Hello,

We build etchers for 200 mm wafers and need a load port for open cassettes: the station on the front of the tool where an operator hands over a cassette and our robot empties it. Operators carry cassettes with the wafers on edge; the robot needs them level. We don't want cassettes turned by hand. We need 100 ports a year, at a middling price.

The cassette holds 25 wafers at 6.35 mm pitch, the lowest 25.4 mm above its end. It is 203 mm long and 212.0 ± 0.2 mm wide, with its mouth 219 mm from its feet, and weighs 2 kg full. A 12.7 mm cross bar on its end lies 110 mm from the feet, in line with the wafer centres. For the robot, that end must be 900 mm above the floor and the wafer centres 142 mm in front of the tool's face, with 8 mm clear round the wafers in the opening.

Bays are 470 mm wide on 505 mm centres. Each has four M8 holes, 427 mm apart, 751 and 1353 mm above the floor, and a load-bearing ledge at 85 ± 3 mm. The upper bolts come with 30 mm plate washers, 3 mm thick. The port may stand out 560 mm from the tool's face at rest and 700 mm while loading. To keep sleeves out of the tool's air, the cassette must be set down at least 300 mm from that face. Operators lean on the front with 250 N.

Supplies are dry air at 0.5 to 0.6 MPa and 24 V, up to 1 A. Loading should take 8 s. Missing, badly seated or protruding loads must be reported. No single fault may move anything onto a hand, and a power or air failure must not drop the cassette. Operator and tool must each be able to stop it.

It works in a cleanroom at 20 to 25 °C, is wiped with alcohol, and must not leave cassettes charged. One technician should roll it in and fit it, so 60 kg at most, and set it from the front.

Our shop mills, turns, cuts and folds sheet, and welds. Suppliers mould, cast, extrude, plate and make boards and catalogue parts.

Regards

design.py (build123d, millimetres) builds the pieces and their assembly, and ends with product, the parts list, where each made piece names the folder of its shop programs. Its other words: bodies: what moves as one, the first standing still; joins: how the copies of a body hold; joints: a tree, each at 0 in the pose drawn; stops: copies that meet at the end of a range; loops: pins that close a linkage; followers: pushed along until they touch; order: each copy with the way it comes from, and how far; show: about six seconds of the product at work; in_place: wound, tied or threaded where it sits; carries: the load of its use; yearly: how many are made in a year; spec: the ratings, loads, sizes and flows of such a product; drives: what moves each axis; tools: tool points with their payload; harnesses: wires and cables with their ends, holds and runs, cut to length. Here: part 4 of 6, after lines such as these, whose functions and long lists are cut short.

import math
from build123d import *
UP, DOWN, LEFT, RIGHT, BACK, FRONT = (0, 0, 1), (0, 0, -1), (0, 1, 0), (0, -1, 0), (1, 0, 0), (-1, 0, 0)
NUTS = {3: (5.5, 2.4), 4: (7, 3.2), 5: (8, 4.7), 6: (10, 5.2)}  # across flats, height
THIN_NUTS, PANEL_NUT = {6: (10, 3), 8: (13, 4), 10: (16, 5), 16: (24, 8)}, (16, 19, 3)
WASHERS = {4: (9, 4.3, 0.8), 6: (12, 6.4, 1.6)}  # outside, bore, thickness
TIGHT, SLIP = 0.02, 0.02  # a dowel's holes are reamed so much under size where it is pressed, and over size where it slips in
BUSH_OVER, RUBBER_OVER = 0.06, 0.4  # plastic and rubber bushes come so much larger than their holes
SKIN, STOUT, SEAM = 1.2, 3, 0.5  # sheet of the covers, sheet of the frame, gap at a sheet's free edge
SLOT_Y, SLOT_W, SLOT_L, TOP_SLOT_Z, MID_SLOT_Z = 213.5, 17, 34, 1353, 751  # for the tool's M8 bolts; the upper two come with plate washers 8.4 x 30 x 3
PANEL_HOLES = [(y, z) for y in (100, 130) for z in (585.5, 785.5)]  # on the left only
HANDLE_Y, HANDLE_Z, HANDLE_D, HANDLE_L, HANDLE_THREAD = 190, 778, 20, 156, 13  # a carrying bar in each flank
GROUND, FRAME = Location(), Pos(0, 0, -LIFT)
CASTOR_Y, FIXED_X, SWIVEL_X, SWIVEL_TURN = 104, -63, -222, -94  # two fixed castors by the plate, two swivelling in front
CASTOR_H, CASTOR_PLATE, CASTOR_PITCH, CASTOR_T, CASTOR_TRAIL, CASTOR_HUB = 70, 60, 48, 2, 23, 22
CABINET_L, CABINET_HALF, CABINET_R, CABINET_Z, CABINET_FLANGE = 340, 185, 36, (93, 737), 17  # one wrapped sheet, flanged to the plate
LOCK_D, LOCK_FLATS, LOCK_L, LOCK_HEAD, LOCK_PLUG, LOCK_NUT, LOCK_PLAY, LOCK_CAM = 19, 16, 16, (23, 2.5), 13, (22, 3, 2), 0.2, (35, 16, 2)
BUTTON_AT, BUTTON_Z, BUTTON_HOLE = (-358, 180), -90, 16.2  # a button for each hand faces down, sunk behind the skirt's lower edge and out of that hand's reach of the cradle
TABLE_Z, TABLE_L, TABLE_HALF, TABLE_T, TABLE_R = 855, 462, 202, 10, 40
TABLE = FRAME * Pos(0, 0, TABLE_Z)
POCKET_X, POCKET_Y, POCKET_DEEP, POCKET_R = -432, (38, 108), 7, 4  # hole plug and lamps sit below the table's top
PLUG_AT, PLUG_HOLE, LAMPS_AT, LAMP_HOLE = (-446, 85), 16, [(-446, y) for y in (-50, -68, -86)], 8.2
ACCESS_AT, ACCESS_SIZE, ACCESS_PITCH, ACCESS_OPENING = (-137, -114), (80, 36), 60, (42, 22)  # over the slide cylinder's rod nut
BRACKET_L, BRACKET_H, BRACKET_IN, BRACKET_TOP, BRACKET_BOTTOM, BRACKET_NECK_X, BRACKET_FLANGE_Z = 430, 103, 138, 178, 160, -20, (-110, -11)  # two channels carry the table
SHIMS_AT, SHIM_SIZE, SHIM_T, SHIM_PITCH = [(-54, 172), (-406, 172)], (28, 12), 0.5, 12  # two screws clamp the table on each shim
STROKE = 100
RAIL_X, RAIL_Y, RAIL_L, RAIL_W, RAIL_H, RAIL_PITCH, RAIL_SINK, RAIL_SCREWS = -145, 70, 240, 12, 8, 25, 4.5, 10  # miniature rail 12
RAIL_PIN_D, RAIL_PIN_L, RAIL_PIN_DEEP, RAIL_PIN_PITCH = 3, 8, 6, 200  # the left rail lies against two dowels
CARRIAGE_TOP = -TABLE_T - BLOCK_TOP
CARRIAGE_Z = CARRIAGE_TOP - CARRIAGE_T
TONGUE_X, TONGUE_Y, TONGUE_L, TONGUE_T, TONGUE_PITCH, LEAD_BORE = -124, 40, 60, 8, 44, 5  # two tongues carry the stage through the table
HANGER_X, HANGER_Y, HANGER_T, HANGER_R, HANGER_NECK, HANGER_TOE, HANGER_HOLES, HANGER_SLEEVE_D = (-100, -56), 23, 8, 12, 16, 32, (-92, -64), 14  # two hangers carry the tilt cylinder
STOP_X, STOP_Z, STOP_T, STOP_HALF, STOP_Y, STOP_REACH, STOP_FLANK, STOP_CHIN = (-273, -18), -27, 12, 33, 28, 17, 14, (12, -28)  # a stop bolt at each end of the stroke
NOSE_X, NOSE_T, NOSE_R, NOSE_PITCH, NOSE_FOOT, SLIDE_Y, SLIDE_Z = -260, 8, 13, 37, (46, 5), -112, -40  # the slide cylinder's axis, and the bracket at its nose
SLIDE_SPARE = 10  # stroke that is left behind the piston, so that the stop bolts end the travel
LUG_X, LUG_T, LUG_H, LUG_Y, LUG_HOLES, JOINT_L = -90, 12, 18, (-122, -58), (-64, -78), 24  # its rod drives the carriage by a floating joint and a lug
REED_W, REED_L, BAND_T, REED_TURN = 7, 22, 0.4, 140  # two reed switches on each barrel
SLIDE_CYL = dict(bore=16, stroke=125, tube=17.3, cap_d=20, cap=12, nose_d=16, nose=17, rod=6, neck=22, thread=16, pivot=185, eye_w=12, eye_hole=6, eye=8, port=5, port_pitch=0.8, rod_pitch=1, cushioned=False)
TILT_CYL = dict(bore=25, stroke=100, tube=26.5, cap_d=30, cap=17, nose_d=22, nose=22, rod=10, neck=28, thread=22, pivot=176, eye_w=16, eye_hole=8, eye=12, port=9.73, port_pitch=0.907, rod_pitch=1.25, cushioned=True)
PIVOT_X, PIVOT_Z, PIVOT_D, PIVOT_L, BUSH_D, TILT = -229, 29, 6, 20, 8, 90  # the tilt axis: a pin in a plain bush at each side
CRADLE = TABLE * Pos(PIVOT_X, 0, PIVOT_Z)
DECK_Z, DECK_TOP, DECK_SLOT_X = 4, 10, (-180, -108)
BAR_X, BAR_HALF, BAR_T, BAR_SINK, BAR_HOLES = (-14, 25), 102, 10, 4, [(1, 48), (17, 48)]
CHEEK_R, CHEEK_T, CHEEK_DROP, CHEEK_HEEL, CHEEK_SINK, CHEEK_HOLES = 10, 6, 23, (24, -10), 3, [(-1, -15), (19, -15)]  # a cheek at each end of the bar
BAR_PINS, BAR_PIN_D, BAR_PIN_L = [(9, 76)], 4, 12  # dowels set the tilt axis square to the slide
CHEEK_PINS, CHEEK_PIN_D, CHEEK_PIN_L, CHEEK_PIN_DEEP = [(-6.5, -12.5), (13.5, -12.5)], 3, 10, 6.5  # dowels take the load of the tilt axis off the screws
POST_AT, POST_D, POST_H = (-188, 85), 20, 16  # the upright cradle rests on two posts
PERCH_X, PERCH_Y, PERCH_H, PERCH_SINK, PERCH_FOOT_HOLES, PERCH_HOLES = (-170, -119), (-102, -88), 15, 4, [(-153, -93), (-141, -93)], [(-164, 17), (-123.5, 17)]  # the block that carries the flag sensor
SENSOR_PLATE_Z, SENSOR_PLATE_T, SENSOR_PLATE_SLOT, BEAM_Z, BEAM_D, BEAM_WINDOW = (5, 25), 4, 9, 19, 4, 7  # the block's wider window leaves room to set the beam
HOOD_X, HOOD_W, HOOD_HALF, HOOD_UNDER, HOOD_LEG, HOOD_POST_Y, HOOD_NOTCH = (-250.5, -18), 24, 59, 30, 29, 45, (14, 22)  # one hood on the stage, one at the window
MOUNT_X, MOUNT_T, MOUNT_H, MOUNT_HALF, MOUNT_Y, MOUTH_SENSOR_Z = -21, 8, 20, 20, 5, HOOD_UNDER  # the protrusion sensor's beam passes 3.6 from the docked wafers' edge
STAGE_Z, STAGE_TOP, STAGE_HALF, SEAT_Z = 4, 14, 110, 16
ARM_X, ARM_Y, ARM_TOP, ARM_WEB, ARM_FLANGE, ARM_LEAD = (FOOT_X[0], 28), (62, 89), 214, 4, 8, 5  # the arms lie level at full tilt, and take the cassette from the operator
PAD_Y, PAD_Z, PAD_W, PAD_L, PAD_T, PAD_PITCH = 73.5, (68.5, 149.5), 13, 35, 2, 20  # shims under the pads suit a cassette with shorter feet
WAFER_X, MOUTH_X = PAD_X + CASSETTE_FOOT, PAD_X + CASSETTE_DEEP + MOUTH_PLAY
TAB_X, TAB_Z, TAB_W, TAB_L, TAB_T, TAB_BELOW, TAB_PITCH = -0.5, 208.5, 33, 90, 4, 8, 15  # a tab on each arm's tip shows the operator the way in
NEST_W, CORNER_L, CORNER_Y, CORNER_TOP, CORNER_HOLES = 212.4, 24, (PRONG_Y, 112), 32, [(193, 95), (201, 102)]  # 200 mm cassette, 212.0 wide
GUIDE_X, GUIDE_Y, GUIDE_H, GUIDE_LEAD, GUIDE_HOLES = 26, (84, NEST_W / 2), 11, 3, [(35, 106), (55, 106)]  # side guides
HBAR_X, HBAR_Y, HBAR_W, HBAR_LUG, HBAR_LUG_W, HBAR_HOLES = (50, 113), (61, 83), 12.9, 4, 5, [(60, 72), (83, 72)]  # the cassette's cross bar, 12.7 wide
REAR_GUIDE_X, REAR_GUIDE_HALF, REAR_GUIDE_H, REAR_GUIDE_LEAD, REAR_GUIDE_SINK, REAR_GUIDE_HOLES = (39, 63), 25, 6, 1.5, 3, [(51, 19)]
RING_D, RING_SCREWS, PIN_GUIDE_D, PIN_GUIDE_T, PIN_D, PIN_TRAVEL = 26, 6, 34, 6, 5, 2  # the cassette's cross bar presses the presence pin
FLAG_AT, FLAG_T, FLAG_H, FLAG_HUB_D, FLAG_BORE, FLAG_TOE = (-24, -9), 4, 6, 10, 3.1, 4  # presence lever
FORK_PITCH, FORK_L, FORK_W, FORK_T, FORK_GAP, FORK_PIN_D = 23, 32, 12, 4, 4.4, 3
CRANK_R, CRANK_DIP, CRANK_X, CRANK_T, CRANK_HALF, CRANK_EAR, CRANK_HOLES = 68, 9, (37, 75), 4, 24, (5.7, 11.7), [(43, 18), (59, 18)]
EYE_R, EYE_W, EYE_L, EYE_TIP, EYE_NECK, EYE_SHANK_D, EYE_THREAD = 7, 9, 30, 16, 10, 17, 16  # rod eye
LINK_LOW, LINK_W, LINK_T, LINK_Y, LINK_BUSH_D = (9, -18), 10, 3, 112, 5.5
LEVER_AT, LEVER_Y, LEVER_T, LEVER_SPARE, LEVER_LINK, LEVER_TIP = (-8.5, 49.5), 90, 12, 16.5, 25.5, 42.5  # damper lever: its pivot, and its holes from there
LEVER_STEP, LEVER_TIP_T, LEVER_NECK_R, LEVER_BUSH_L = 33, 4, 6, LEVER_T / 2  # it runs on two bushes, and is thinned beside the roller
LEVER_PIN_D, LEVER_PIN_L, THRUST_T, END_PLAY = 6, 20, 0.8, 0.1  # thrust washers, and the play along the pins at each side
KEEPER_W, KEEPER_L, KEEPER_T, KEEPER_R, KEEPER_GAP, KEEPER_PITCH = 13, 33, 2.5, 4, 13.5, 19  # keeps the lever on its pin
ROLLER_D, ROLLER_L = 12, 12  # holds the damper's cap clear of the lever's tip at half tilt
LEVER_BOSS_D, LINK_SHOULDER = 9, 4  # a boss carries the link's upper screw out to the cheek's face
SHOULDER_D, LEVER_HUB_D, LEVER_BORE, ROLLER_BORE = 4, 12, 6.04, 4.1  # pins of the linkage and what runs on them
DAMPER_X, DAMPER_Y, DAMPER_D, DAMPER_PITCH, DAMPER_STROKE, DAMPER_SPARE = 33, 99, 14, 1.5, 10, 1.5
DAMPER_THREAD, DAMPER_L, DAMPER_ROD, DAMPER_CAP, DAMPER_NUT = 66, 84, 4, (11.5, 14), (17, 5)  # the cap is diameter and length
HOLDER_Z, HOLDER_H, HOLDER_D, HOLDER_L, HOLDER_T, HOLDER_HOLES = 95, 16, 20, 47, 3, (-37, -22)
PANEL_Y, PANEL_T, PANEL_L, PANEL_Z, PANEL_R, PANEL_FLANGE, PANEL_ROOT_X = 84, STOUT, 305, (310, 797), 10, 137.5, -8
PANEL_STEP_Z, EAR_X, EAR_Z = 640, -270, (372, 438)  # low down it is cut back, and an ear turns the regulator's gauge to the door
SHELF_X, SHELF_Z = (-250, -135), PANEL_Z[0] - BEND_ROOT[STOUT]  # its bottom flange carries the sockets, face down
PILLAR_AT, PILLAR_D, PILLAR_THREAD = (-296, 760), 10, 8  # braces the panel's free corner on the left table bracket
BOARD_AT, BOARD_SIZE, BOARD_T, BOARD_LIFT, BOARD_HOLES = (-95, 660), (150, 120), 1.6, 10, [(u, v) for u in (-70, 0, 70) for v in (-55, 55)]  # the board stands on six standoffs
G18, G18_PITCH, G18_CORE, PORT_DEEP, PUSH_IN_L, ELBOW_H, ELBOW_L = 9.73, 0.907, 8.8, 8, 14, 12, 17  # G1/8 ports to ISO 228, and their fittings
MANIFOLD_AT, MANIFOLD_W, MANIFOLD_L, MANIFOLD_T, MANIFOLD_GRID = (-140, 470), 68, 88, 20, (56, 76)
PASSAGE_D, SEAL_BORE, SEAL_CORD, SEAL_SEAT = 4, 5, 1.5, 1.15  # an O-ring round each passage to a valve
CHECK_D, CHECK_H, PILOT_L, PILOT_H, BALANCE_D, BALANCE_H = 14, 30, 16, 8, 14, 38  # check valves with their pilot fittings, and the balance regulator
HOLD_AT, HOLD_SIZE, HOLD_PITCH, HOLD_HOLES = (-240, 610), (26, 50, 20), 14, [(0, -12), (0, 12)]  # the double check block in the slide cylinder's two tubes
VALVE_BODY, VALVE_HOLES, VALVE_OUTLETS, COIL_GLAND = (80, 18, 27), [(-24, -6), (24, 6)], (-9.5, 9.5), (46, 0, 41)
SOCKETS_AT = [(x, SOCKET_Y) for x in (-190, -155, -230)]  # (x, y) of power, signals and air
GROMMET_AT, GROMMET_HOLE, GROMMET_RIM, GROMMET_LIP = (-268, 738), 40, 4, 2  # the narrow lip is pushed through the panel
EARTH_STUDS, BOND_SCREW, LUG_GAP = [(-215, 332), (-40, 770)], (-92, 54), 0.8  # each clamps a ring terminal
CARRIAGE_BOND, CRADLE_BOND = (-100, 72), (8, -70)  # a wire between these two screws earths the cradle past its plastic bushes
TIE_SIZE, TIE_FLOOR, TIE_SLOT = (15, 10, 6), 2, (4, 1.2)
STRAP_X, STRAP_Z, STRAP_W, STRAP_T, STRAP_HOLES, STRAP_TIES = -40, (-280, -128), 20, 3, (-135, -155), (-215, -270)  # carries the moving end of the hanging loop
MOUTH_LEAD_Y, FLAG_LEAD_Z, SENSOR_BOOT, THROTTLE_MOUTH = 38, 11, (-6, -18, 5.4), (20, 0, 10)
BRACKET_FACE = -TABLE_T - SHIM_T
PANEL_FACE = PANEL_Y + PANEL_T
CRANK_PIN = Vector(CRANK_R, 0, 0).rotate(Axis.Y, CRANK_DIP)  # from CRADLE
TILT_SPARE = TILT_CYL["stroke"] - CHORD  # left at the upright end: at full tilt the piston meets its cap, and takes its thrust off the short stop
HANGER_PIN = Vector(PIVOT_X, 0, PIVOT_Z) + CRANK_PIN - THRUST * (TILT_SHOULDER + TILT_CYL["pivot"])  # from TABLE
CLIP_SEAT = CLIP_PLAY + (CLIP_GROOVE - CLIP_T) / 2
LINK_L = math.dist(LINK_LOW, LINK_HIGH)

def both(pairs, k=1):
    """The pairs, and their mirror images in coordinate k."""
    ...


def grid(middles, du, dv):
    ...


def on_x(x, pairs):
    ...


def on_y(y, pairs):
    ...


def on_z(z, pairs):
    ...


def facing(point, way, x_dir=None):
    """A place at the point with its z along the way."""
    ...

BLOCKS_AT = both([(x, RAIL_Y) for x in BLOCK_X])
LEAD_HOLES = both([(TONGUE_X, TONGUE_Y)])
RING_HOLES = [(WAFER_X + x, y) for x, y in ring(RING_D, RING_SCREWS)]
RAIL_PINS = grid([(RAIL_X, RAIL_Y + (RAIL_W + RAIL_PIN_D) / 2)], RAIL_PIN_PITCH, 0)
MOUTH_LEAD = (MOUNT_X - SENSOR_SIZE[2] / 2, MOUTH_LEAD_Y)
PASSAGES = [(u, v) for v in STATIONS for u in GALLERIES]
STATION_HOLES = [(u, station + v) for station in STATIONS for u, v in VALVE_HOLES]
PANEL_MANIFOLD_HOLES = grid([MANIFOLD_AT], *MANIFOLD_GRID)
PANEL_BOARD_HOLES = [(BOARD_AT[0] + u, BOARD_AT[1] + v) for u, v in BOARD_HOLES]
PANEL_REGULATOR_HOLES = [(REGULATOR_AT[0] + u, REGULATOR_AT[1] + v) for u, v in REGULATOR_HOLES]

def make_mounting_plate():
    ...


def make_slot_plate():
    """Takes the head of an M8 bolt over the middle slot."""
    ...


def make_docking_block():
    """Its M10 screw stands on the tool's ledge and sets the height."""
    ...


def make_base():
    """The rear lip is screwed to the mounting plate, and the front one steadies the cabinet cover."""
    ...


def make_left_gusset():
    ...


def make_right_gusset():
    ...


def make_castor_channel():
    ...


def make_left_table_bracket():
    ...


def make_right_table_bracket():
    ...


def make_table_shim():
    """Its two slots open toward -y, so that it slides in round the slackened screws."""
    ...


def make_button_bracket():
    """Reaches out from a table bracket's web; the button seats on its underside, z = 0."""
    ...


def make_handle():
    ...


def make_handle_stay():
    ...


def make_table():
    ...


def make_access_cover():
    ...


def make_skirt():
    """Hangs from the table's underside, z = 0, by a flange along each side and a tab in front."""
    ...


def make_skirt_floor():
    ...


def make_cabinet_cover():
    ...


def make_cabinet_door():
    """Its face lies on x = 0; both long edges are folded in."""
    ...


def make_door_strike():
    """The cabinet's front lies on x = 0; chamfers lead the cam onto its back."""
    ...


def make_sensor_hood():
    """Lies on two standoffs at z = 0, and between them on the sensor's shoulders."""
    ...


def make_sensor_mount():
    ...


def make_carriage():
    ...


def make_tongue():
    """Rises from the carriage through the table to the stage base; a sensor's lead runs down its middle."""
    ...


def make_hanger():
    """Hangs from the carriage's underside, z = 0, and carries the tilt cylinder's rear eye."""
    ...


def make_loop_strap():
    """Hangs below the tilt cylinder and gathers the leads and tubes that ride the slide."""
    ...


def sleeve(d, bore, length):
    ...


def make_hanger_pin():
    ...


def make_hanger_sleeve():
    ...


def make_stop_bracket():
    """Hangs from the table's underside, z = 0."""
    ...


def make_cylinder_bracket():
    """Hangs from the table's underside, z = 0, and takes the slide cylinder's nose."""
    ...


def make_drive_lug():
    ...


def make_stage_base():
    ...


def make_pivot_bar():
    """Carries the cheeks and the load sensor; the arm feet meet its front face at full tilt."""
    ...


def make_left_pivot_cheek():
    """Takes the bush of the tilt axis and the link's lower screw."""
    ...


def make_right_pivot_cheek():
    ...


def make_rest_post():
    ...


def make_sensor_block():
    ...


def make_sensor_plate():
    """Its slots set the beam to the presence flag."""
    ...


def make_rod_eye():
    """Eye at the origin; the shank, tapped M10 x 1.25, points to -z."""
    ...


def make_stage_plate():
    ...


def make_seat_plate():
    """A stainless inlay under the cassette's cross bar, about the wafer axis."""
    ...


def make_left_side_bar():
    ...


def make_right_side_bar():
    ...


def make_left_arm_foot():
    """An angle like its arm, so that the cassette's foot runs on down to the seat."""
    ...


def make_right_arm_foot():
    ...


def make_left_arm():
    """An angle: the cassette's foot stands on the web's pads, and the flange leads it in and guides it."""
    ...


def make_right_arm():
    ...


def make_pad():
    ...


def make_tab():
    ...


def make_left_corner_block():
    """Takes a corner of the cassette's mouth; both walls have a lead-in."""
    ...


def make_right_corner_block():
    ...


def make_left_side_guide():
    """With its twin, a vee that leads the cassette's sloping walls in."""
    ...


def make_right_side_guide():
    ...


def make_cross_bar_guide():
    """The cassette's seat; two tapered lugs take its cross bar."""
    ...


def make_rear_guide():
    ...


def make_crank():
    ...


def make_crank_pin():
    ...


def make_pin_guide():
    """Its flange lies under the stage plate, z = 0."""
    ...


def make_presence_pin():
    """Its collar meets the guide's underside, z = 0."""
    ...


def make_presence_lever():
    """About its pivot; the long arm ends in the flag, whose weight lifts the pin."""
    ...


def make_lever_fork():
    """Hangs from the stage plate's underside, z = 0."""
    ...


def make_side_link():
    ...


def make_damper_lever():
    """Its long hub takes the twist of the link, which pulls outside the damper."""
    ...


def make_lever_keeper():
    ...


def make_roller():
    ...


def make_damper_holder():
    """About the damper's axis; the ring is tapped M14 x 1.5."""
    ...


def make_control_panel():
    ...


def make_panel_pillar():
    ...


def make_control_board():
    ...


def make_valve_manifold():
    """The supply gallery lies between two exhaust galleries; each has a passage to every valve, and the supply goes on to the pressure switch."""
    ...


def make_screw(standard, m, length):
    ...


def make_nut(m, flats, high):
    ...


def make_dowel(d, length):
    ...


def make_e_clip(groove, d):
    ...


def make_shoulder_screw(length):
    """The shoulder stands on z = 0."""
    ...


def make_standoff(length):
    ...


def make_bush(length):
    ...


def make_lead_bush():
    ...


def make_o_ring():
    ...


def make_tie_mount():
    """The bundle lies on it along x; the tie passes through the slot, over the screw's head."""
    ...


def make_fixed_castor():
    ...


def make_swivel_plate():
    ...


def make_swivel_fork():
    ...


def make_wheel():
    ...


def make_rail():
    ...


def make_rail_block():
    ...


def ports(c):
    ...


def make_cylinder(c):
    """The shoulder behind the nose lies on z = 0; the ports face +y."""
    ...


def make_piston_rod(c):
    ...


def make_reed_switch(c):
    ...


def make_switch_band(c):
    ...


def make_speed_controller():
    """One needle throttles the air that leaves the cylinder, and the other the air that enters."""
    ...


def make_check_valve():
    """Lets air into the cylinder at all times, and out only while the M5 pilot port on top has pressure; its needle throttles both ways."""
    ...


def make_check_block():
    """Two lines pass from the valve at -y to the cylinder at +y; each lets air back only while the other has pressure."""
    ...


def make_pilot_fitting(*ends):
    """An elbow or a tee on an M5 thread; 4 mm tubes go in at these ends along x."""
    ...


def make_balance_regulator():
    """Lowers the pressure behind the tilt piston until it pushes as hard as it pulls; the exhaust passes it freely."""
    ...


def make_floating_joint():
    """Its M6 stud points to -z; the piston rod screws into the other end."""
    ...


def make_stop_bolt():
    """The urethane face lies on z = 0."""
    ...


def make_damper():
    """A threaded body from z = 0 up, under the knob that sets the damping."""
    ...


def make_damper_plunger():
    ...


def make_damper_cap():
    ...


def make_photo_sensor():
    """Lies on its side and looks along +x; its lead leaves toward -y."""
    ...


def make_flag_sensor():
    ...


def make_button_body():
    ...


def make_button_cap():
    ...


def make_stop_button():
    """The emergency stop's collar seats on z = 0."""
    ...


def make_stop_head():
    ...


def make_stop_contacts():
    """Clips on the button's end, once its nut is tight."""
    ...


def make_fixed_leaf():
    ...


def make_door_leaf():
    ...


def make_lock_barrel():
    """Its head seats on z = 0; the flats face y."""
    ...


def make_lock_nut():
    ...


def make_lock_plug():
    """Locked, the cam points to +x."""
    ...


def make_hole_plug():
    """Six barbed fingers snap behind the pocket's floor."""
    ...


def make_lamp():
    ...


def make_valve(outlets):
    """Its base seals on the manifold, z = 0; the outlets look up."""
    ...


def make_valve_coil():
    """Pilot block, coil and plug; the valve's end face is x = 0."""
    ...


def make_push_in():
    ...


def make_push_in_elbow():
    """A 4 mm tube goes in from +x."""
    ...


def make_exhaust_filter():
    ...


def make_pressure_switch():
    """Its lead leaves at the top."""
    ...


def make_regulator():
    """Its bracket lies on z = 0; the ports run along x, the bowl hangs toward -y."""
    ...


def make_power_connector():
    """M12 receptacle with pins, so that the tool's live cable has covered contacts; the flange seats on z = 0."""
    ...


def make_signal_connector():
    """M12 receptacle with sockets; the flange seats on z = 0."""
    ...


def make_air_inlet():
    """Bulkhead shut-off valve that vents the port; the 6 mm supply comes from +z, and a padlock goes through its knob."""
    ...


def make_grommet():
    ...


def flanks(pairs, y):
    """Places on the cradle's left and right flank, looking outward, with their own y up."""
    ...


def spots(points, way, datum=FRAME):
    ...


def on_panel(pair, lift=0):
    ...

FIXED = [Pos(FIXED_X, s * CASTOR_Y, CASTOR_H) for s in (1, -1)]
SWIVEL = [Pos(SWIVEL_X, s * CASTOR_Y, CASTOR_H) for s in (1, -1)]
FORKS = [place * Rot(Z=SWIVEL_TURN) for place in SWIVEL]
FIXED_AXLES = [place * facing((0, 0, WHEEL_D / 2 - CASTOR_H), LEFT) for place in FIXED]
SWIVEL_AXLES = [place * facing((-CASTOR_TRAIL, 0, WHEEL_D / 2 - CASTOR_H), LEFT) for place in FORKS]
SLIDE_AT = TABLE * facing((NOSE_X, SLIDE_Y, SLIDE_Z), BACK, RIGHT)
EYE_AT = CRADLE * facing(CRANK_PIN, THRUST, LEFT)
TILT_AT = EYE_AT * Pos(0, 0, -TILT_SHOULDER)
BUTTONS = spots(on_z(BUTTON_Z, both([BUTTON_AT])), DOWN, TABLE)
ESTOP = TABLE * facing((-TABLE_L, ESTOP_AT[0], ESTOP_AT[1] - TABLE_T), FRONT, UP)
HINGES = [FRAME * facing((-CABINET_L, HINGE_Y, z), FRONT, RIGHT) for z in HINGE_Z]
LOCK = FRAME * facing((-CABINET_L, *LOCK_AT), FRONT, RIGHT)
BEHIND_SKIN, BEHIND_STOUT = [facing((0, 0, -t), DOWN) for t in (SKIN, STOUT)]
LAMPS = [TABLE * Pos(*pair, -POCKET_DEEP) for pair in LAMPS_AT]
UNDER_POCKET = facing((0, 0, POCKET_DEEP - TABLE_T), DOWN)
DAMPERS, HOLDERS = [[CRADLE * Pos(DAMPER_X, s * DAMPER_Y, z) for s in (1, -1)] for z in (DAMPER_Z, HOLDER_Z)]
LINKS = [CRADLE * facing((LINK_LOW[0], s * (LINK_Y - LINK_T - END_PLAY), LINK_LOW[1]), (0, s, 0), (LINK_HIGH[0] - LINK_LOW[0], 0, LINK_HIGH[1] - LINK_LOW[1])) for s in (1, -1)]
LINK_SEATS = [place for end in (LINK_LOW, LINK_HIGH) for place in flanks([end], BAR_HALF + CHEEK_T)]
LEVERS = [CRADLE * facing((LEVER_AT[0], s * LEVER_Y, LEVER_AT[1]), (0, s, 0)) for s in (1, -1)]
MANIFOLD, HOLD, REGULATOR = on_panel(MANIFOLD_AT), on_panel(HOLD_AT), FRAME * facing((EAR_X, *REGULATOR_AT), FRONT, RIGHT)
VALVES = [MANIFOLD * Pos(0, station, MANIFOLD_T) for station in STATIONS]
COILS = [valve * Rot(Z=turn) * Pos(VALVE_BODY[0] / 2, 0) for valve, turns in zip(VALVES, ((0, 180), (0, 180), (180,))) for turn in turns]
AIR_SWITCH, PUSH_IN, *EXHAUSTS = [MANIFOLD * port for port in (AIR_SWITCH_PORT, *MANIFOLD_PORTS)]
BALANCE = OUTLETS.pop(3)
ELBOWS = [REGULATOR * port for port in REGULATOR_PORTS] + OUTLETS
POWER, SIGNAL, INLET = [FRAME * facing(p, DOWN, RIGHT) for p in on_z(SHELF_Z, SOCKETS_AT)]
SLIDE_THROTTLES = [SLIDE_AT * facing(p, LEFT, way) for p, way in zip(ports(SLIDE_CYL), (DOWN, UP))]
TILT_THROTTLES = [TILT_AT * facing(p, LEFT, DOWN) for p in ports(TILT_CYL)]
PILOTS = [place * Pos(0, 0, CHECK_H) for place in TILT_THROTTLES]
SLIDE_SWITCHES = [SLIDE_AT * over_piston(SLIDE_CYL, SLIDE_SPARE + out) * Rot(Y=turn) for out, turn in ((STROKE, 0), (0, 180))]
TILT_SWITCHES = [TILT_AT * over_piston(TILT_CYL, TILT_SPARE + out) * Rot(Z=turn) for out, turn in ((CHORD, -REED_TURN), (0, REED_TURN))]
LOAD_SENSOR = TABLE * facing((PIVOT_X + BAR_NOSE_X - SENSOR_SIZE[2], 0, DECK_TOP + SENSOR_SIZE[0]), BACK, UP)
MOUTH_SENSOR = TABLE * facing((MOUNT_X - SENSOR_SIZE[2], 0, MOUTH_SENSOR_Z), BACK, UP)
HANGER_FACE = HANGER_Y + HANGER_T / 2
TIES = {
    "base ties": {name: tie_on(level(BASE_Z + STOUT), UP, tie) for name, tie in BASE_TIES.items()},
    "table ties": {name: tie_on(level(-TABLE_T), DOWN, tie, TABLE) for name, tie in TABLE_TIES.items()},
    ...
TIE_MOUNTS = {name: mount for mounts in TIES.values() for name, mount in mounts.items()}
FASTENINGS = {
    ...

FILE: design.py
    "tabs": ("Countersunk screw M3x8", flanks(grid([(TAB_X, TAB_Z)], TAB_PITCH, 0), ARM_Y[1] + TAB_T)),
    "holders": ("Button screw M4x8", flanks([(DAMPER_X + x, HOLDER_Z + HOLDER_H / 2) for x in HOLDER_HOLES], ARM_Y[1] + HOLDER_T)),
    "keepers": ("Countersunk screw M3x20", flanks(grid([LEVER_AT], 0, KEEPER_PITCH), ARM_Y[1] + KEEPER_GAP + KEEPER_T)),
    "spare holes": ("Button screw M3x4", [lever * Pos(LEVER_SPARE, 0, LEVER_T) for lever in LEVERS]),
    "corners": ("Countersunk screw M3x10", spots(on_z(STAGE_Z, both(CORNER_HOLES)), DOWN, CRADLE)),
    "side guides": ("Button screw M3x16", spots(on_z(STAGE_TOP + GUIDE_H, both(GUIDE_HOLES)), UP, CRADLE)),
    "hbar guides": ("Countersunk screw M3x8", spots(on_z(SEAT_Z, both(HBAR_HOLES)), UP, CRADLE)),
    "rear guide": ("Cap screw M3x8", spots(on_z(STAGE_TOP + REAR_GUIDE_H - REAR_GUIDE_SINK, both(REAR_GUIDE_HOLES)), UP, CRADLE)),
    "ring": ("Button screw M3x16", spots(on_z(STAGE_TOP, RING_HOLES), UP, CRADLE)),
    "fork": ("Cap screw M3x12", spots(on_z(STAGE_Z - FORK_T, grid([(WAFER_X, FLAG_AT[0])], FORK_PITCH, 0)), DOWN, CRADLE)),
    "crank": ("Countersunk screw M4x12", spots(on_z(STAGE_Z - CRANK_T, both(CRANK_HOLES)), DOWN, CRADLE)),
    "panel": ("Cap screw M5x12", spots(on_x(-PANEL_T, PANEL_HOLES), FRONT)),
    "pillar": ("Cap screw M4x10", spots(on_y(PANEL_Y, [PILLAR_AT]), RIGHT) + spots(on_y(BRACKET_IN + STOUT, [PILLAR_AT]), LEFT)),
    "board": ("Button screw M3x6", spots(on_y(PANEL_FACE + BOARD_LIFT + BOARD_T, PANEL_BOARD_HOLES), LEFT)),
    "valves": ("Cap screw M3x35", spots(on_z(MANIFOLD_T + VALVE_BODY[2], STATION_HOLES), UP, MANIFOLD)),
    "manifold": ("Cap screw M4x30", spots(on_y(PANEL_FACE + MANIFOLD_T, PANEL_MANIFOLD_HOLES), LEFT)),
    "manifold nuts": ("Nut M4", spots(on_y(PANEL_Y, PANEL_MANIFOLD_HOLES), RIGHT)),
    "regulator": ("Cap screw M4x10", spots(on_x(EAR_X - 2, PANEL_REGULATOR_HOLES), FRONT)),
    "regulator nuts": ("Nut M4", spots(on_x(EAR_X + PANEL_T, PANEL_REGULATOR_HOLES), BACK)),
    "check block": ("Cap screw M3x25", spots(on_z(HOLD_SIZE[2], HOLD_HOLES), UP, HOLD)),
    "earth": ("Cap screw M4x16", spots(on_y(PANEL_Y, EARTH_STUDS), RIGHT)),
    "earth nuts": ("Nut M4", spots(on_y(PANEL_FACE, EARTH_STUDS), LEFT)),
    "earth lugs": ("Nut M4", spots(on_y(PANEL_FACE + NUTS[4][1] + LUG_GAP, EARTH_STUDS), LEFT)),
    "bond": ("Cap screw M4x8", spots(on_z(CARRIAGE_Z - LUG_GAP, [BOND_SCREW]), DOWN, TABLE)),
    "carriage bond": ("Button screw M3x6", spots(on_z(CARRIAGE_Z - LUG_GAP, [CARRIAGE_BOND]), DOWN, TABLE)),
    "cradle bond": ("Button screw M3x6", spots(on_z(STAGE_Z - LUG_GAP, [CRADLE_BOND]), DOWN, CRADLE)),
    "strap": ("Cap screw M3x8", spots([(STRAP_X, HANGER_FACE + STRAP_T, z) for z in STRAP_HOLES], LEFT, TABLE)),
    **{key: ("Button screw M3x6", [place * Pos(0, 0, TIE_FLOOR) for place, _ in mounts.values()]) for key, mounts in TIES.items()},
}
STANDARDS = {"Cap": "ISO4762", "Button": "ISO7380", "Countersunk": "ISO10642", "Jack": "ISO4026", "Height": "ISO4026", "Levelling": "ISO4026", "Nut": "ISO4032", "Washer": "ISO7089"}


def fasteners(name):
    """Every copy of one standard part."""
    kind, sizes = name.split()[0], [int(n) for n in name.split()[-1][1:].split("x")]
    piece = sleeve(*WASHERS[sizes[0]]) if kind == "Washer" else make_nut(*sizes, *NUTS[sizes[0]]) if kind == "Nut" else make_screw(STANDARDS[kind], *sizes)
    return [place * piece for part, places in FASTENINGS.values() if part == name for place in places]


if __name__ == "__main__":
    assembly = Compound(children=[
        FRAME * make_mounting_plate(),  # Mounting plate-1
        *[place * make_slot_plate() for place in spots(on_x(0, both([(SLOT_Y, MID_SLOT_Z)], 0)), FRONT)],  # Slot plate
        FRAME * make_docking_block(),  # Docking block-1
        FRAME * make_base(),  # Base-1
        FRAME * make_left_gusset(),  # Left gusset-1
        FRAME * make_right_gusset(),  # Right gusset-1
        *[Pos(0, s * CASTOR_Y, CASTOR_H) * make_castor_channel() for s in (1, -1)],  # Castor channel
        *[place * make_fixed_castor() for place in FIXED],  # Fixed castor
        *[place * make_wheel() for place in FIXED_AXLES],  # Fixed castor wheel
        *[place * make_swivel_plate() for place in SWIVEL],  # Swivel castor
        *[place * make_swivel_fork() for place in FORKS],  # Swivel castor fork
        *[place * make_wheel() for place in SWIVEL_AXLES],  # Swivel castor wheel
        TABLE * make_left_table_bracket(),  # Left table bracket-1
        TABLE * make_right_table_bracket(),  # Right table bracket-1
        *[place * make_handle() for place in spots(on_x(0, both([(HANDLE_Y, HANDLE_Z)], 0)), FRONT)],  # Handle
        *[FRAME * Pos(-HANDLE_L, s * HANDLE_Y, HANDLE_Z) * Rot(X=90 - 90 * s) * make_handle_stay() for s in (1, -1)],  # Handle stay
        *[TABLE * facing((x, y, BRACKET_FACE), UP, BACK if y > 0 else FRONT) * make_table_shim() for x, y in both(SHIMS_AT)],  # Table shim
        *[TABLE * facing((x, y, BUTTON_Z), UP, BACK if y > 0 else FRONT) * make_button_bracket() for x, y in both([BUTTON_AT])],  # Button bracket
        FRAME * make_cabinet_cover(),  # Cabinet cover-1
        FRAME * Pos(-CABINET_L, 0) * make_cabinet_door(),  # Cabinet door-1
        FRAME * Pos(-CABINET_L, 0) * make_door_strike(),  # Door strike-1
        *[place * make_fixed_leaf() for place in HINGES],  # Hinge fixed leaf
        *[place * make_door_leaf() for place in HINGES],  # Hinge door leaf
        LOCK * make_lock_barrel(),  # Cam lock barrel-1
        LOCK * make_lock_plug(),  # Cam lock plug-1
        LOCK * Pos(0, 0, LOCK_NUT[2] - SKIN) * make_lock_nut(),  # Cam lock nut-1
        TABLE * make_table(),  # Table-1
        TABLE * Pos(0, 0, -TABLE_T) * make_skirt(),  # Skirt-1
        TABLE * Pos(0, 0, -TABLE_T - BRACKET_H - SKIN) * make_skirt_floor(),  # Skirt floor-1
        TABLE * Pos(*ACCESS_AT) * make_access_cover(),  # Access cover-1
        *[TABLE * Pos(x, 0, HOOD_UNDER) * make_sensor_hood() for x in HOOD_X],  # Sensor hood
        *[TABLE * Pos(HOOD_X[0], s * HOOD_POST_Y, DECK_TOP) * make_standoff(HOOD_UNDER - DECK_TOP) for s in (1, -1)],  # Short standoff
        *[TABLE * Pos(HOOD_X[1], s * HOOD_POST_Y) * make_standoff(HOOD_UNDER) for s in (1, -1)],  # Long standoff
        TABLE * Pos(MOUNT_X, 0) * make_sensor_mount(),  # Sensor mount-1
        LOAD_SENSOR * make_photo_sensor(),
        MOUTH_SENSOR * make_photo_sensor(),
        *[place * make_button_body() for place in BUTTONS],  # Push button
        *[place * make_button_cap() for place in BUTTONS],  # Push button cap
        *[place * make_nut(16, 18, 3) for place in (*[button * BEHIND_STOUT for button in BUTTONS], ESTOP * BEHIND_SKIN)],  # Push button nut
        ESTOP * make_stop_button(),  # Emergency stop-1
        ESTOP * make_stop_head(),  # Emergency stop head-1
        ESTOP * make_stop_contacts(),  # Emergency stop contacts-1
        TABLE * Pos(*PLUG_AT, -POCKET_DEEP) * make_hole_plug(),  # Hole plug-1
        *[place * make_lamp() for place in LAMPS],  # Lamp
        *[place * UNDER_POCKET * make_nut(8, 11, 3) for place in LAMPS],  # Lamp nut
        *[place * make_rail() for place in spots(on_z(-TABLE_T, both([(RAIL_X, RAIL_Y)])), DOWN, TABLE)],  # Rail
        *[place * make_dowel(RAIL_PIN_D, RAIL_PIN_L) for place in spots(on_z(RAIL_PIN_DEEP - TABLE_T, RAIL_PINS), DOWN, TABLE)],  # Rail pin
        *[place * make_rail_block() for place in spots(on_z(-TABLE_T, BLOCKS_AT), DOWN, TABLE)],  # Rail block
        TABLE * Pos(0, 0, CARRIAGE_Z) * make_carriage(),  # Carriage-1
        *[TABLE * Pos(TONGUE_X, s * TONGUE_Y, CARRIAGE_TOP) * make_tongue() for s in (1, -1)],  # Tongue
        *[TABLE * Pos(0, s * HANGER_Y, CARRIAGE_Z) * make_hanger() for s in (1, -1)],  # Hanger
        TABLE * Pos(STRAP_X, HANGER_FACE) * make_loop_strap(),  # Loop strap-1
        TABLE * facing(HANGER_PIN + (0, HANGER_Y + HANGER_T / 2, 0), LEFT) * make_hanger_pin(),  # Hanger pin-1
        TABLE * facing(HANGER_PIN - (0, HANGER_Y + HANGER_T / 2 + CLIP_SEAT, 0), RIGHT) * make_e_clip(6, 12),  # Hanger clip-1
        *[TABLE * facing(HANGER_PIN + (0, s * (HANGER_Y - HANGER_T / 2), 0), (0, -s, 0)) * make_hanger_sleeve() for s in (1, -1)],  # Hanger sleeve
        *[TABLE * Pos(x, 0, -TABLE_T) * make_stop_bracket() for x in STOP_X],  # Stop bracket
        *[TABLE * facing((x + s * STOP_REACH, 0, STOP_Z), (s, 0, 0)) * make_stop_bolt() for x, s in zip(STOP_X, (1, -1))],  # Stop bolt
        *[TABLE * facing((x + s * STOP_T / 2, 0, STOP_Z), (s, 0, 0)) * make_nut(8, *THIN_NUTS[8]) for x, s in zip(STOP_X, (1, -1))],  # Stop nut
        TABLE * Pos(NOSE_X, SLIDE_Y, -TABLE_T) * make_cylinder_bracket(),  # Cylinder bracket-1
        SLIDE_AT * make_cylinder(SLIDE_CYL),  # Slide cylinder-1
        SLIDE_AT * Pos(0, 0, SLIDE_SPARE + STROKE) * make_piston_rod(SLIDE_CYL),  # Slide piston rod-1
        SLIDE_AT * Pos(0, 0, NOSE_T) * make_nut(16, *THIN_NUTS[16]),  # Nose nut-1
        TABLE * facing((LUG_X - LUG_T / 2, SLIDE_Y, SLIDE_Z), FRONT) * make_floating_joint(),  # Floating joint-1
        TABLE * facing((LUG_X - LUG_T / 2 - JOINT_L, SLIDE_Y, SLIDE_Z), FRONT) * make_nut(6, *THIN_NUTS[6]),  # Slide rod nut-1
        TABLE * Pos(LUG_X, SLIDE_Y, SLIDE_Z) * make_drive_lug(),  # Drive lug-1
        *[place * make_speed_controller() for place in SLIDE_THROTTLES],  # Slide speed controller
        *[place * make_reed_switch(SLIDE_CYL) for place in SLIDE_SWITCHES],  # Slide reed switch
        *[place * make_switch_band(SLIDE_CYL) for place in SLIDE_SWITCHES],  # Slide switch band
        TILT_AT * make_cylinder(TILT_CYL),  # Tilt cylinder-1
        TILT_AT * Pos(0, 0, TILT_SPARE) * make_piston_rod(TILT_CYL),  # Tilt piston rod-1
        *[place * make_check_valve() for place in TILT_THROTTLES],  # Tilt check valve
        PILOTS[0] * make_pilot_fitting(1),  # Pilot elbow-1
        PILOTS[1] * make_pilot_fitting(1, -1),  # Pilot tee-1
        *[place * make_reed_switch(TILT_CYL) for place in TILT_SWITCHES],  # Tilt reed switch
        *[place * make_switch_band(TILT_CYL) for place in TILT_SWITCHES],  # Tilt switch band
        EYE_AT * Rot(Z=90) * make_rod_eye(),  # Rod eye-1
        EYE_AT * facing((0, 0, -EYE_L), DOWN) * make_nut(10, *THIN_NUTS[10]),  # Tilt rod nut-1

        CRADLE * facing(CRANK_PIN + (0, EYE_W / 2, 0), LEFT) * make_bush(10),  # Eye bush-1
        TABLE * Pos(0, 0, DECK_Z) * make_stage_base(),  # Stage base-1
        TABLE * Pos(PIVOT_X, 0, DECK_TOP) * make_pivot_bar(),  # Pivot bar-1
        *[TABLE * Pos(PIVOT_X + x, y, DECK_Z) * make_dowel(BAR_PIN_D, BAR_PIN_L) for x, y in both(BAR_PINS)],  # Bar pin
        *[place * make_dowel(CHEEK_PIN_D, CHEEK_PIN_L) for place in flanks(CHEEK_PINS, BAR_HALF - CHEEK_PIN_DEEP)],  # Cheek pin
        CRADLE * make_left_pivot_cheek(),  # Left pivot cheek-1
        CRADLE * make_right_pivot_cheek(),  # Right pivot cheek-1
        *[place * Rot(X=180) * make_bush(CHEEK_T) for place in flanks([(0, 0)], BAR_HALF)],  # Pivot bush
        *[TABLE * Pos(x, y, DECK_TOP) * make_rest_post() for x, y in both([POST_AT])],  # Rest post
        TABLE * make_sensor_block(),  # Sensor block-1
        TABLE * Pos(0, PERCH_Y[0]) * make_sensor_plate(),  # Sensor plate-1
        TABLE * Pos(0, PERCH_Y[0] - SENSOR_PLATE_T) * make_flag_sensor(),  # Flag sensor-1
        CRADLE * make_stage_plate(),  # Stage plate-1
        CRADLE * Pos(WAFER_X, 0, STAGE_TOP - SKIN) * make_seat_plate(),  # Seat plate-1
        CRADLE * make_left_side_bar(),  # Left side bar-1
        CRADLE * make_right_side_bar(),  # Right side bar-1
        *[place * make_dowel(PIVOT_D, PIVOT_L) for place in flanks([(0, 0)], BAR_HALF + CHEEK_T - PIVOT_L)],  # Pivot pin
        CRADLE * Pos(0, 0, STAGE_TOP) * make_left_arm_foot(),  # Left arm foot-1
        CRADLE * Pos(0, 0, STAGE_TOP) * make_right_arm_foot(),  # Right arm foot-1
        CRADLE * make_left_arm(),  # Left arm-1
        CRADLE * make_right_arm(),  # Right arm-1
        *[place * make_pad() for place in spots(on_x(ARM_X[0] + ARM_WEB, both([(PAD_Y, z) for z in PAD_Z], 0)), BACK, CRADLE)],  # Pad
        *[place * make_tab() for place in flanks([(TAB_X, TAB_Z)], ARM_Y[1])],  # Tab
        CRADLE * make_left_corner_block(),  # Left corner block-1
        CRADLE * make_right_corner_block(),  # Right corner block-1
        CRADLE * Pos(0, 0, STAGE_TOP) * make_left_side_guide(),  # Left side guide-1
        CRADLE * Pos(0, 0, STAGE_TOP) * make_right_side_guide(),  # Right side guide-1
        *[CRADLE * Pos(WAFER_X, s * sum(HBAR_Y) / 2, STAGE_TOP) * make_cross_bar_guide() for s in (1, -1)],  # Cross bar guide
        CRADLE * Pos(0, 0, STAGE_TOP) * make_rear_guide(),  # Rear guide-1
        CRADLE * make_crank(),  # Crank-1
        CRADLE * facing(CRANK_PIN + (0, CRANK_EAR[1], 0), LEFT) * make_crank_pin(),  # Crank pin-1
        CRADLE * facing(CRANK_PIN - (0, CRANK_EAR[1] + CLIP_SEAT, 0), RIGHT) * make_e_clip(5, 11),  # Crank clip-1
        CRADLE * Pos(WAFER_X, 0, STAGE_Z) * make_pin_guide(),  # Pin guide-1
        CRADLE * Pos(WAFER_X, 0, STAGE_Z - PIN_GUIDE_T) * make_presence_pin(),  # Presence pin-1
        CRADLE * facing((WAFER_X - FLAG_T / 2, *FLAG_AT), BACK) * make_presence_lever(),  # Presence lever-1
        CRADLE * Pos(WAFER_X, FLAG_AT[0], STAGE_Z) * make_lever_fork(),  # Lever fork-1
        CRADLE * facing((WAFER_X - FORK_W / 2, *FLAG_AT), BACK) * make_dowel(FORK_PIN_D, FORK_W),  # Fork pin-1
        *[place * make_side_link() for place in LINKS],  # Side link
        *[place * Pos(x, 0) * sleeve(LINK_BUSH_D + BUSH_OVER, SHOULDER_D + 0.06, LINK_T) for place in LINKS for x in (0, LINK_L)],  # Link bush
        *[place * make_shoulder_screw(LINK_SHOULDER) for place in LINK_SEATS],  # Link screw
        *[place * sleeve(8, 4.1, THRUST_T) for place in LINK_SEATS],  # Link washer
        *[place * make_damper_lever() for place in LEVERS],  # Damper lever
        *[place * Pos(0, 0, z) * sleeve(BUSH_D + TIGHT, LEVER_BORE, LEVER_BUSH_L) for place in LEVERS for z in (0, LEVER_BUSH_L)],  # Lever bush
        *[place * Pos(0, 0, LEVER_T - LEVER_PIN_L) * make_dowel(LEVER_PIN_D, LEVER_PIN_L) for place in LEVERS],  # Lever pin
        *[place * sleeve(10, 6.1, THRUST_T) for place in flanks([LEVER_AT], ARM_Y[1])],  # Lever washer
        *[place * sleeve(5, 3.2, KEEPER_GAP) for place in flanks(grid([LEVER_AT], 0, KEEPER_PITCH), ARM_Y[1])],  # Keeper spacer
        *[place * make_lever_keeper() for place in flanks([LEVER_AT], ARM_Y[1] + KEEPER_GAP)],  # Lever keeper
        *[place * Pos(LEVER_TIP, 0, LEVER_TIP_T) * make_shoulder_screw(ROLLER_L) for place in LEVERS],  # Roller screw
        *[place * Pos(LEVER_TIP, 0, LEVER_TIP_T + END_PLAY) * make_roller() for place in LEVERS],  # Roller
        *[place * Pos(0, 0, HOLDER_H * k) * Rot(X=180 * k) * make_damper_holder() for k, place in enumerate(HOLDERS)],  # Damper holder
        *[place * Pos(0, 0, HOLDER_H) * make_nut(DAMPER_D, *DAMPER_NUT) for place in HOLDERS],  # Damper nut
        *[place * make_damper() for place in DAMPERS],  # Damper
        *[place * Pos(0, 0, -DAMPER_SPARE) * make_damper_plunger() for place in DAMPERS],  # Damper plunger
        *[place * Pos(0, 0, -DAMPER_SPARE) * make_damper_cap() for place in DAMPERS],  # Damper cap
        FRAME * make_control_panel(),  # Control panel-1
        on_panel(PILLAR_AT) * make_panel_pillar(),  # Panel pillar-1
        on_panel(BOARD_AT, BOARD_LIFT) * make_control_board(),  # Control board-1
        *[on_panel(pair) * make_standoff(BOARD_LIFT) for pair in PANEL_BOARD_HOLES],  # Board standoff
        MANIFOLD * make_valve_manifold(),  # Valve manifold-1
        *[MANIFOLD * Pos(u, v, MANIFOLD_T - SEAL_SEAT / 2) * make_o_ring() for u, v in PASSAGES],  # Valve seal
        VALVES[0] * make_valve(VALVE_OUTLETS),  # Slide valve-1
        VALVES[1] * make_valve(VALVE_OUTLETS),  # Tilt valve-1
        VALVES[2] * make_valve(VALVE_OUTLETS[1:]),  # Release valve-1
        *[place * make_valve_coil() for place in COILS[:2]],  # Slide valve coil
        *[place * make_valve_coil() for place in COILS[2:4]],  # Tilt valve coil
        COILS[4] * make_valve_coil(),  # Release valve coil-1
        PUSH_IN * make_push_in(),  # Tube fitting-1
        AIR_SWITCH * make_pressure_switch(),  # Pressure switch-1
        *[place * make_exhaust_filter() for place in EXHAUSTS],  # Exhaust filter
        BALANCE * make_balance_regulator(),  # Balance regulator-1
        HOLD * make_check_block(),  # Slide check block-1
        REGULATOR * make_regulator(),  # Filter regulator-1
        *[place * make_push_in_elbow() for place in ELBOWS],  # Tube elbow
        POWER * make_power_connector(),  # Power connector-1
        SIGNAL * make_signal_connector(),  # Signal connector-1
        INLET * make_air_inlet(),  # Air inlet-1
        *[place * make_nut(*PANEL_NUT) for place in spots(on_z(SHELF_Z + PANEL_T, SOCKETS_AT), UP)],  # Panel nut
        on_panel(GROMMET_AT, -PANEL_T) * make_grommet(),  # Grommet-1
        *[place * make_lead_bush() for place in spots(on_z(DECK_TOP, LEAD_HOLES) + on_z(0, [MOUTH_LEAD]), UP, TABLE)],  # Lead bush
        *[place * make_tie_mount() for place, _ in TIE_MOUNTS.values()],  # Tie mount
        *fasteners("Button screw M3x4"),  # Button screw M3x4
        *fasteners("Button screw M3x6"),  # Button screw M3x6
        *fasteners("Button screw M3x8"),  # Button screw M3x8
        *fasteners("Button screw M3x16"),  # Button screw M3x16
        *fasteners("Button screw M4x8"),  # Button screw M4x8
        *fasteners("Button screw M4x16"),  # Button screw M4x16
        *fasteners("Button screw M6x12"),  # Button screw M6x12
        *fasteners("Cap screw M3x8"),  # Cap screw M3x8
        *fasteners("Cap screw M3x12"),  # Cap screw M3x12
        *fasteners("Cap screw M3x16"),  # Cap screw M3x16
        *fasteners("Cap screw M3x25"),  # Cap screw M3x25
        *fasteners("Cap screw M3x35"),  # Cap screw M3x35
        *fasteners("Cap screw M4x8"),  # Cap screw M4x8
        *fasteners("Cap screw M4x10"),  # Cap screw M4x10
        *fasteners("Cap screw M4x12"),  # Cap screw M4x12
        *fasteners("Cap screw M4x16"),  # Cap screw M4x16
        *fasteners("Cap screw M4x25"),  # Cap screw M4x25
        *fasteners("Cap screw M4x30"),  # Cap screw M4x30
        *fasteners("Cap screw M5x12"),  # Cap screw M5x12
        *fasteners("Cap screw M5x16"),  # Cap screw M5x16
        *fasteners("Cap screw M6x16"),  # Cap screw M6x16
        *fasteners("Cap screw M6x30"),  # Cap screw M6x30
        *fasteners("Countersunk screw M3x6"),  # Countersunk screw M3x6
        *fasteners("Countersunk screw M3x8"),  # Countersunk screw M3x8
        *fasteners("Countersunk screw M3x10"),  # Countersunk screw M3x10
        *fasteners("Countersunk screw M3x20"),  # Countersunk screw M3x20
        *fasteners("Countersunk screw M4x12"),  # Countersunk screw M4x12
        *fasteners("Countersunk screw M4x16"),  # Countersunk screw M4x16
        *fasteners("Countersunk screw M6x25"),  # Countersunk screw M6x25
        *fasteners("Height screw M10x40"),  # Height screw M10x40
        *fasteners("Jack screw M6x25"),  # Jack screw M6x25
        *fasteners("Levelling screw M4x16"),  # Levelling screw M4x16
        *fasteners("Nut M3"),  # Nut M3
        *fasteners("Nut M4"),  # Nut M4
        *fasteners("Nut M5"),  # Nut M5
        *fasteners("Nut M6"),  # Nut M6
        *fasteners("Washer M4"),  # Washer M4
        *fasteners("Washer M6"),  # Washer M6
    ])


# ======== The product

ALUMINIUM, STAINLESS, FREE_STAINLESS, ACETAL = "aluminium 6061-T6", "stainless steel 304", "stainless steel 303", "acetal (POM)"
DISSIPATIVE = "PP ESD"  # the seats drain the cassette's charge through their screws
SIDES = ((1, "Left", LEFT), (2, "Right", RIGHT))
AIR = 0.4  # MPa behind the regulator


def made(material, finish, *names, **more):
    return {name: {"folder": name.lower().replace(" ", "_"), "material": material, "finish": finish, **more} for name in names}


def bought(name, material, finish, grams, *threads):
    return {"bought": name, "material": material, "finish": finish, "grams": grams, **({"threads": list(threads)} if threads else {})}


def standard(name):
    return {"bought": name, "material": STAINLESS, "finish": "stainless steel"}


def thread(male, d, pitch, start, end):
    """A number in place of a point is a height on the piece's z axis."""
    start, end = [list(p) if isinstance(p, tuple) else [0, 0, p] for p in (start, end)]
    return {"male": male, "d": d, "pitch": pitch, "from": start, "to": end}


def port_threads(places):
    return [thread(False, G18, G18_PITCH, tuple(point(port)), tuple(point(port, (0, 0, -PORT_DEEP)))) for port in places]


def cylinder_pieces(use, c, newtons, grams, *mounting):
    name = f"round air cylinder {c['bore']} x {c['stroke']}, magnetic piston, {'adjustable air cushions, ' * c['cushioned']}{newtons} N at 6 bar"
    return {
        f"{use} cylinder": bought(name, "aluminium caps on a steel barrel", "aluminium", grams[0], *mounting, *[thread(False, c["port"], c["port_pitch"], (x, y, z), (x, y - 5, z)) for x, y, z in ports(c)]),
        f"{use} piston rod": bought(name, STAINLESS, "chrome", grams[1], thread(True, c["rod"], c["rod_pitch"], c["neck"], c["neck"] + c["thread"])),
        f"{use} reed switch": bought("cylinder reed switch 24 V 40 mA", "PBT", "black plastic", 6),
        f"{use} switch band": {**bought(f"band clip for a reed switch on bore {c['bore']}", STAINLESS, "stainless steel", 2), "flexible": True},
    }


def valve_pieces(use, kind, outlets):
    name = f"air valve {kind}, for a manifold, outlets G1/8, coils 24 V DC 2.5 W"
    return {f"{use} valve": bought(name, "aluminium", "aluminium", 78, *port_threads(outlets)), f"{use} valve coil": bought(name, "pa6 over copper", "black plastic", 61)}


def standoff(length):
    return bought(f"hexagon standoff M3 x {length}, male-female", STAINLESS, "stainless steel", length / 5, thread(True, 3, 0.5, 0, -6), thread(False, 3, 0.5, length, length - 7))


def shoulder_screw(length):
    return bought(f"low-head shoulder screw 4 x {length}, M3 with locking patch", STAINLESS, "stainless steel", 1 + length / 10, thread(True, 3, 0.5, 0, -3.8))


def copies(name, count=2):
    return [f"{name}-{k + 1}" for k in range(count)]


def fastened(key, half=None):
    """Name and place of each copy of a fastening; half 1 is its left side, 2 its right."""
    part, places = FASTENINGS[key]
    before = sum(len(FASTENINGS[k][1]) for k in list(FASTENINGS)[:list(FASTENINGS).index(key)] if FASTENINGS[k][0] == part)
    every = [(f"{part}-{before + k + 1}", place) for k, place in enumerate(places)]
    return every if half is None else every[(half - 1) * len(every) // 2:half * len(every) // 2]


def screws(*keys):
    return [name for key in keys for name, _ in fastened(key)]


def point(place, local=(0, 0, 0)):
    return [round(v, 3) for v in (place * Pos(local)).position]


def heading(place):
    return [round(v, 4) + 0 for v in place.z_axis.direction]


def put(names, way, travel=40):
    return {"put": [names] if isinstance(names, str) else names, "from": list(way), "travel": travel}


def fasten(*keys, half=None, travel=32):
    """A step for each fastening and each way that its copies come from."""
    steps = []
    for key in keys:
        ways = {}
        for name, place in fastened(key, half):
            ways.setdefault(tuple(heading(place)), []).append(name)
        steps += [put(names, way, travel) for way, names in ways.items()]
    return steps


def tie_mount(name):
    return f"Tie mount-{list(TIE_MOUNTS).index(name) + 1}"


def mount_ties(key):
    ways = {}
    for name, (place, _) in TIES[key].items():
        ways.setdefault(tuple(heading(place)), []).append(tie_mount(name))
    return [*[put(names, way, 15) for way, names in ways.items()], *fasten(key)]


def group(name, first, *steps):
    return {"group": name, "steps": [{"put": [first] if isinstance(first, str) else first}, *steps]}


def joint(name, kind, on, moves, at, axis, limits=None, **more):
    return {"name": name, "type": kind, "on": on, "moves": moves, "at": at, "axis": list(axis), **({"range": list(limits)} if limits else {}), **more}


def push(c):
    """Newtons that a cylinder gives on its full bore."""
    return AIR * math.pi / 4 * c["bore"] ** 2


def pull(c):
    """And on its rod side."""
    return push(c) - AIR * math.pi / 4 * c["rod"] ** 2


def ties(*names):
    """A cable tie on each of these mounts."""
    return {name: {"tie": tie_mount(name), "at": point(place, (0, 0, TIE_SIZE[2] + bundle / 2)), "along": heading(place * Rot(Y=90))} for name in names for place, bundle in [TIE_MOUNTS[name]]}


def breakout(tie, past):
    """A fork in the bundle, so far past a tie."""
    hold = ties(tie)[tie]
    return {"at": list(Vector(hold["at"]) + Vector(hold["along"]) * past), "along": hold["along"]}


def unit_end(copy, by, place, local, way, **more):
    return {"on": copy, "by": by, "at": point(place, local), "out": heading(place * facing(local, way)), **more}


def plug(ref, **more):
    return {"board": "Control board-1", "ref": ref, **more}


def elbow_end(k):
    return unit_end(f"Tube elbow-{k}", "fitting", ELBOWS[k - 1], (ELBOW_L, 0, ELBOW_H), BACK)


def cylinder_ends(use, c, throttle, throttles, switches):
    return {**{f"{use.lower()} port {k}": unit_end(f"{use} {throttle}-{k}", "fitting", throttles[k - 1], THROTTLE_MOUTH, BACK) for k in (1, 2)},
            **{f"{use.lower()} reed {k}": unit_end(f"{use} reed switch-{k}", "lead", switches[k - 1], (0, -(c["tube"] + REED_W) / 2, -REED_L / 2), DOWN) for k in (1, 2)}}


def pilot_end(copy, place, s):
    return unit_end(copy, "fitting", place, (s * PILOT_L, 0, PILOT_H), (s, 0, 0))


def tab_end(copy, place, pitch, drop, by="solder"):
    return unit_end(copy, by, place, (0, 0, -drop), DOWN, row=heading(place * Rot(Y=90)), pitch=pitch)


def earth_end(k, way):
    return unit_end(screws("earth nuts")[k], "ring M4", FRAME, on_y(PANEL_FACE + NUTS[4][1], EARTH_STUDS)[k], way, row=list(LEFT))
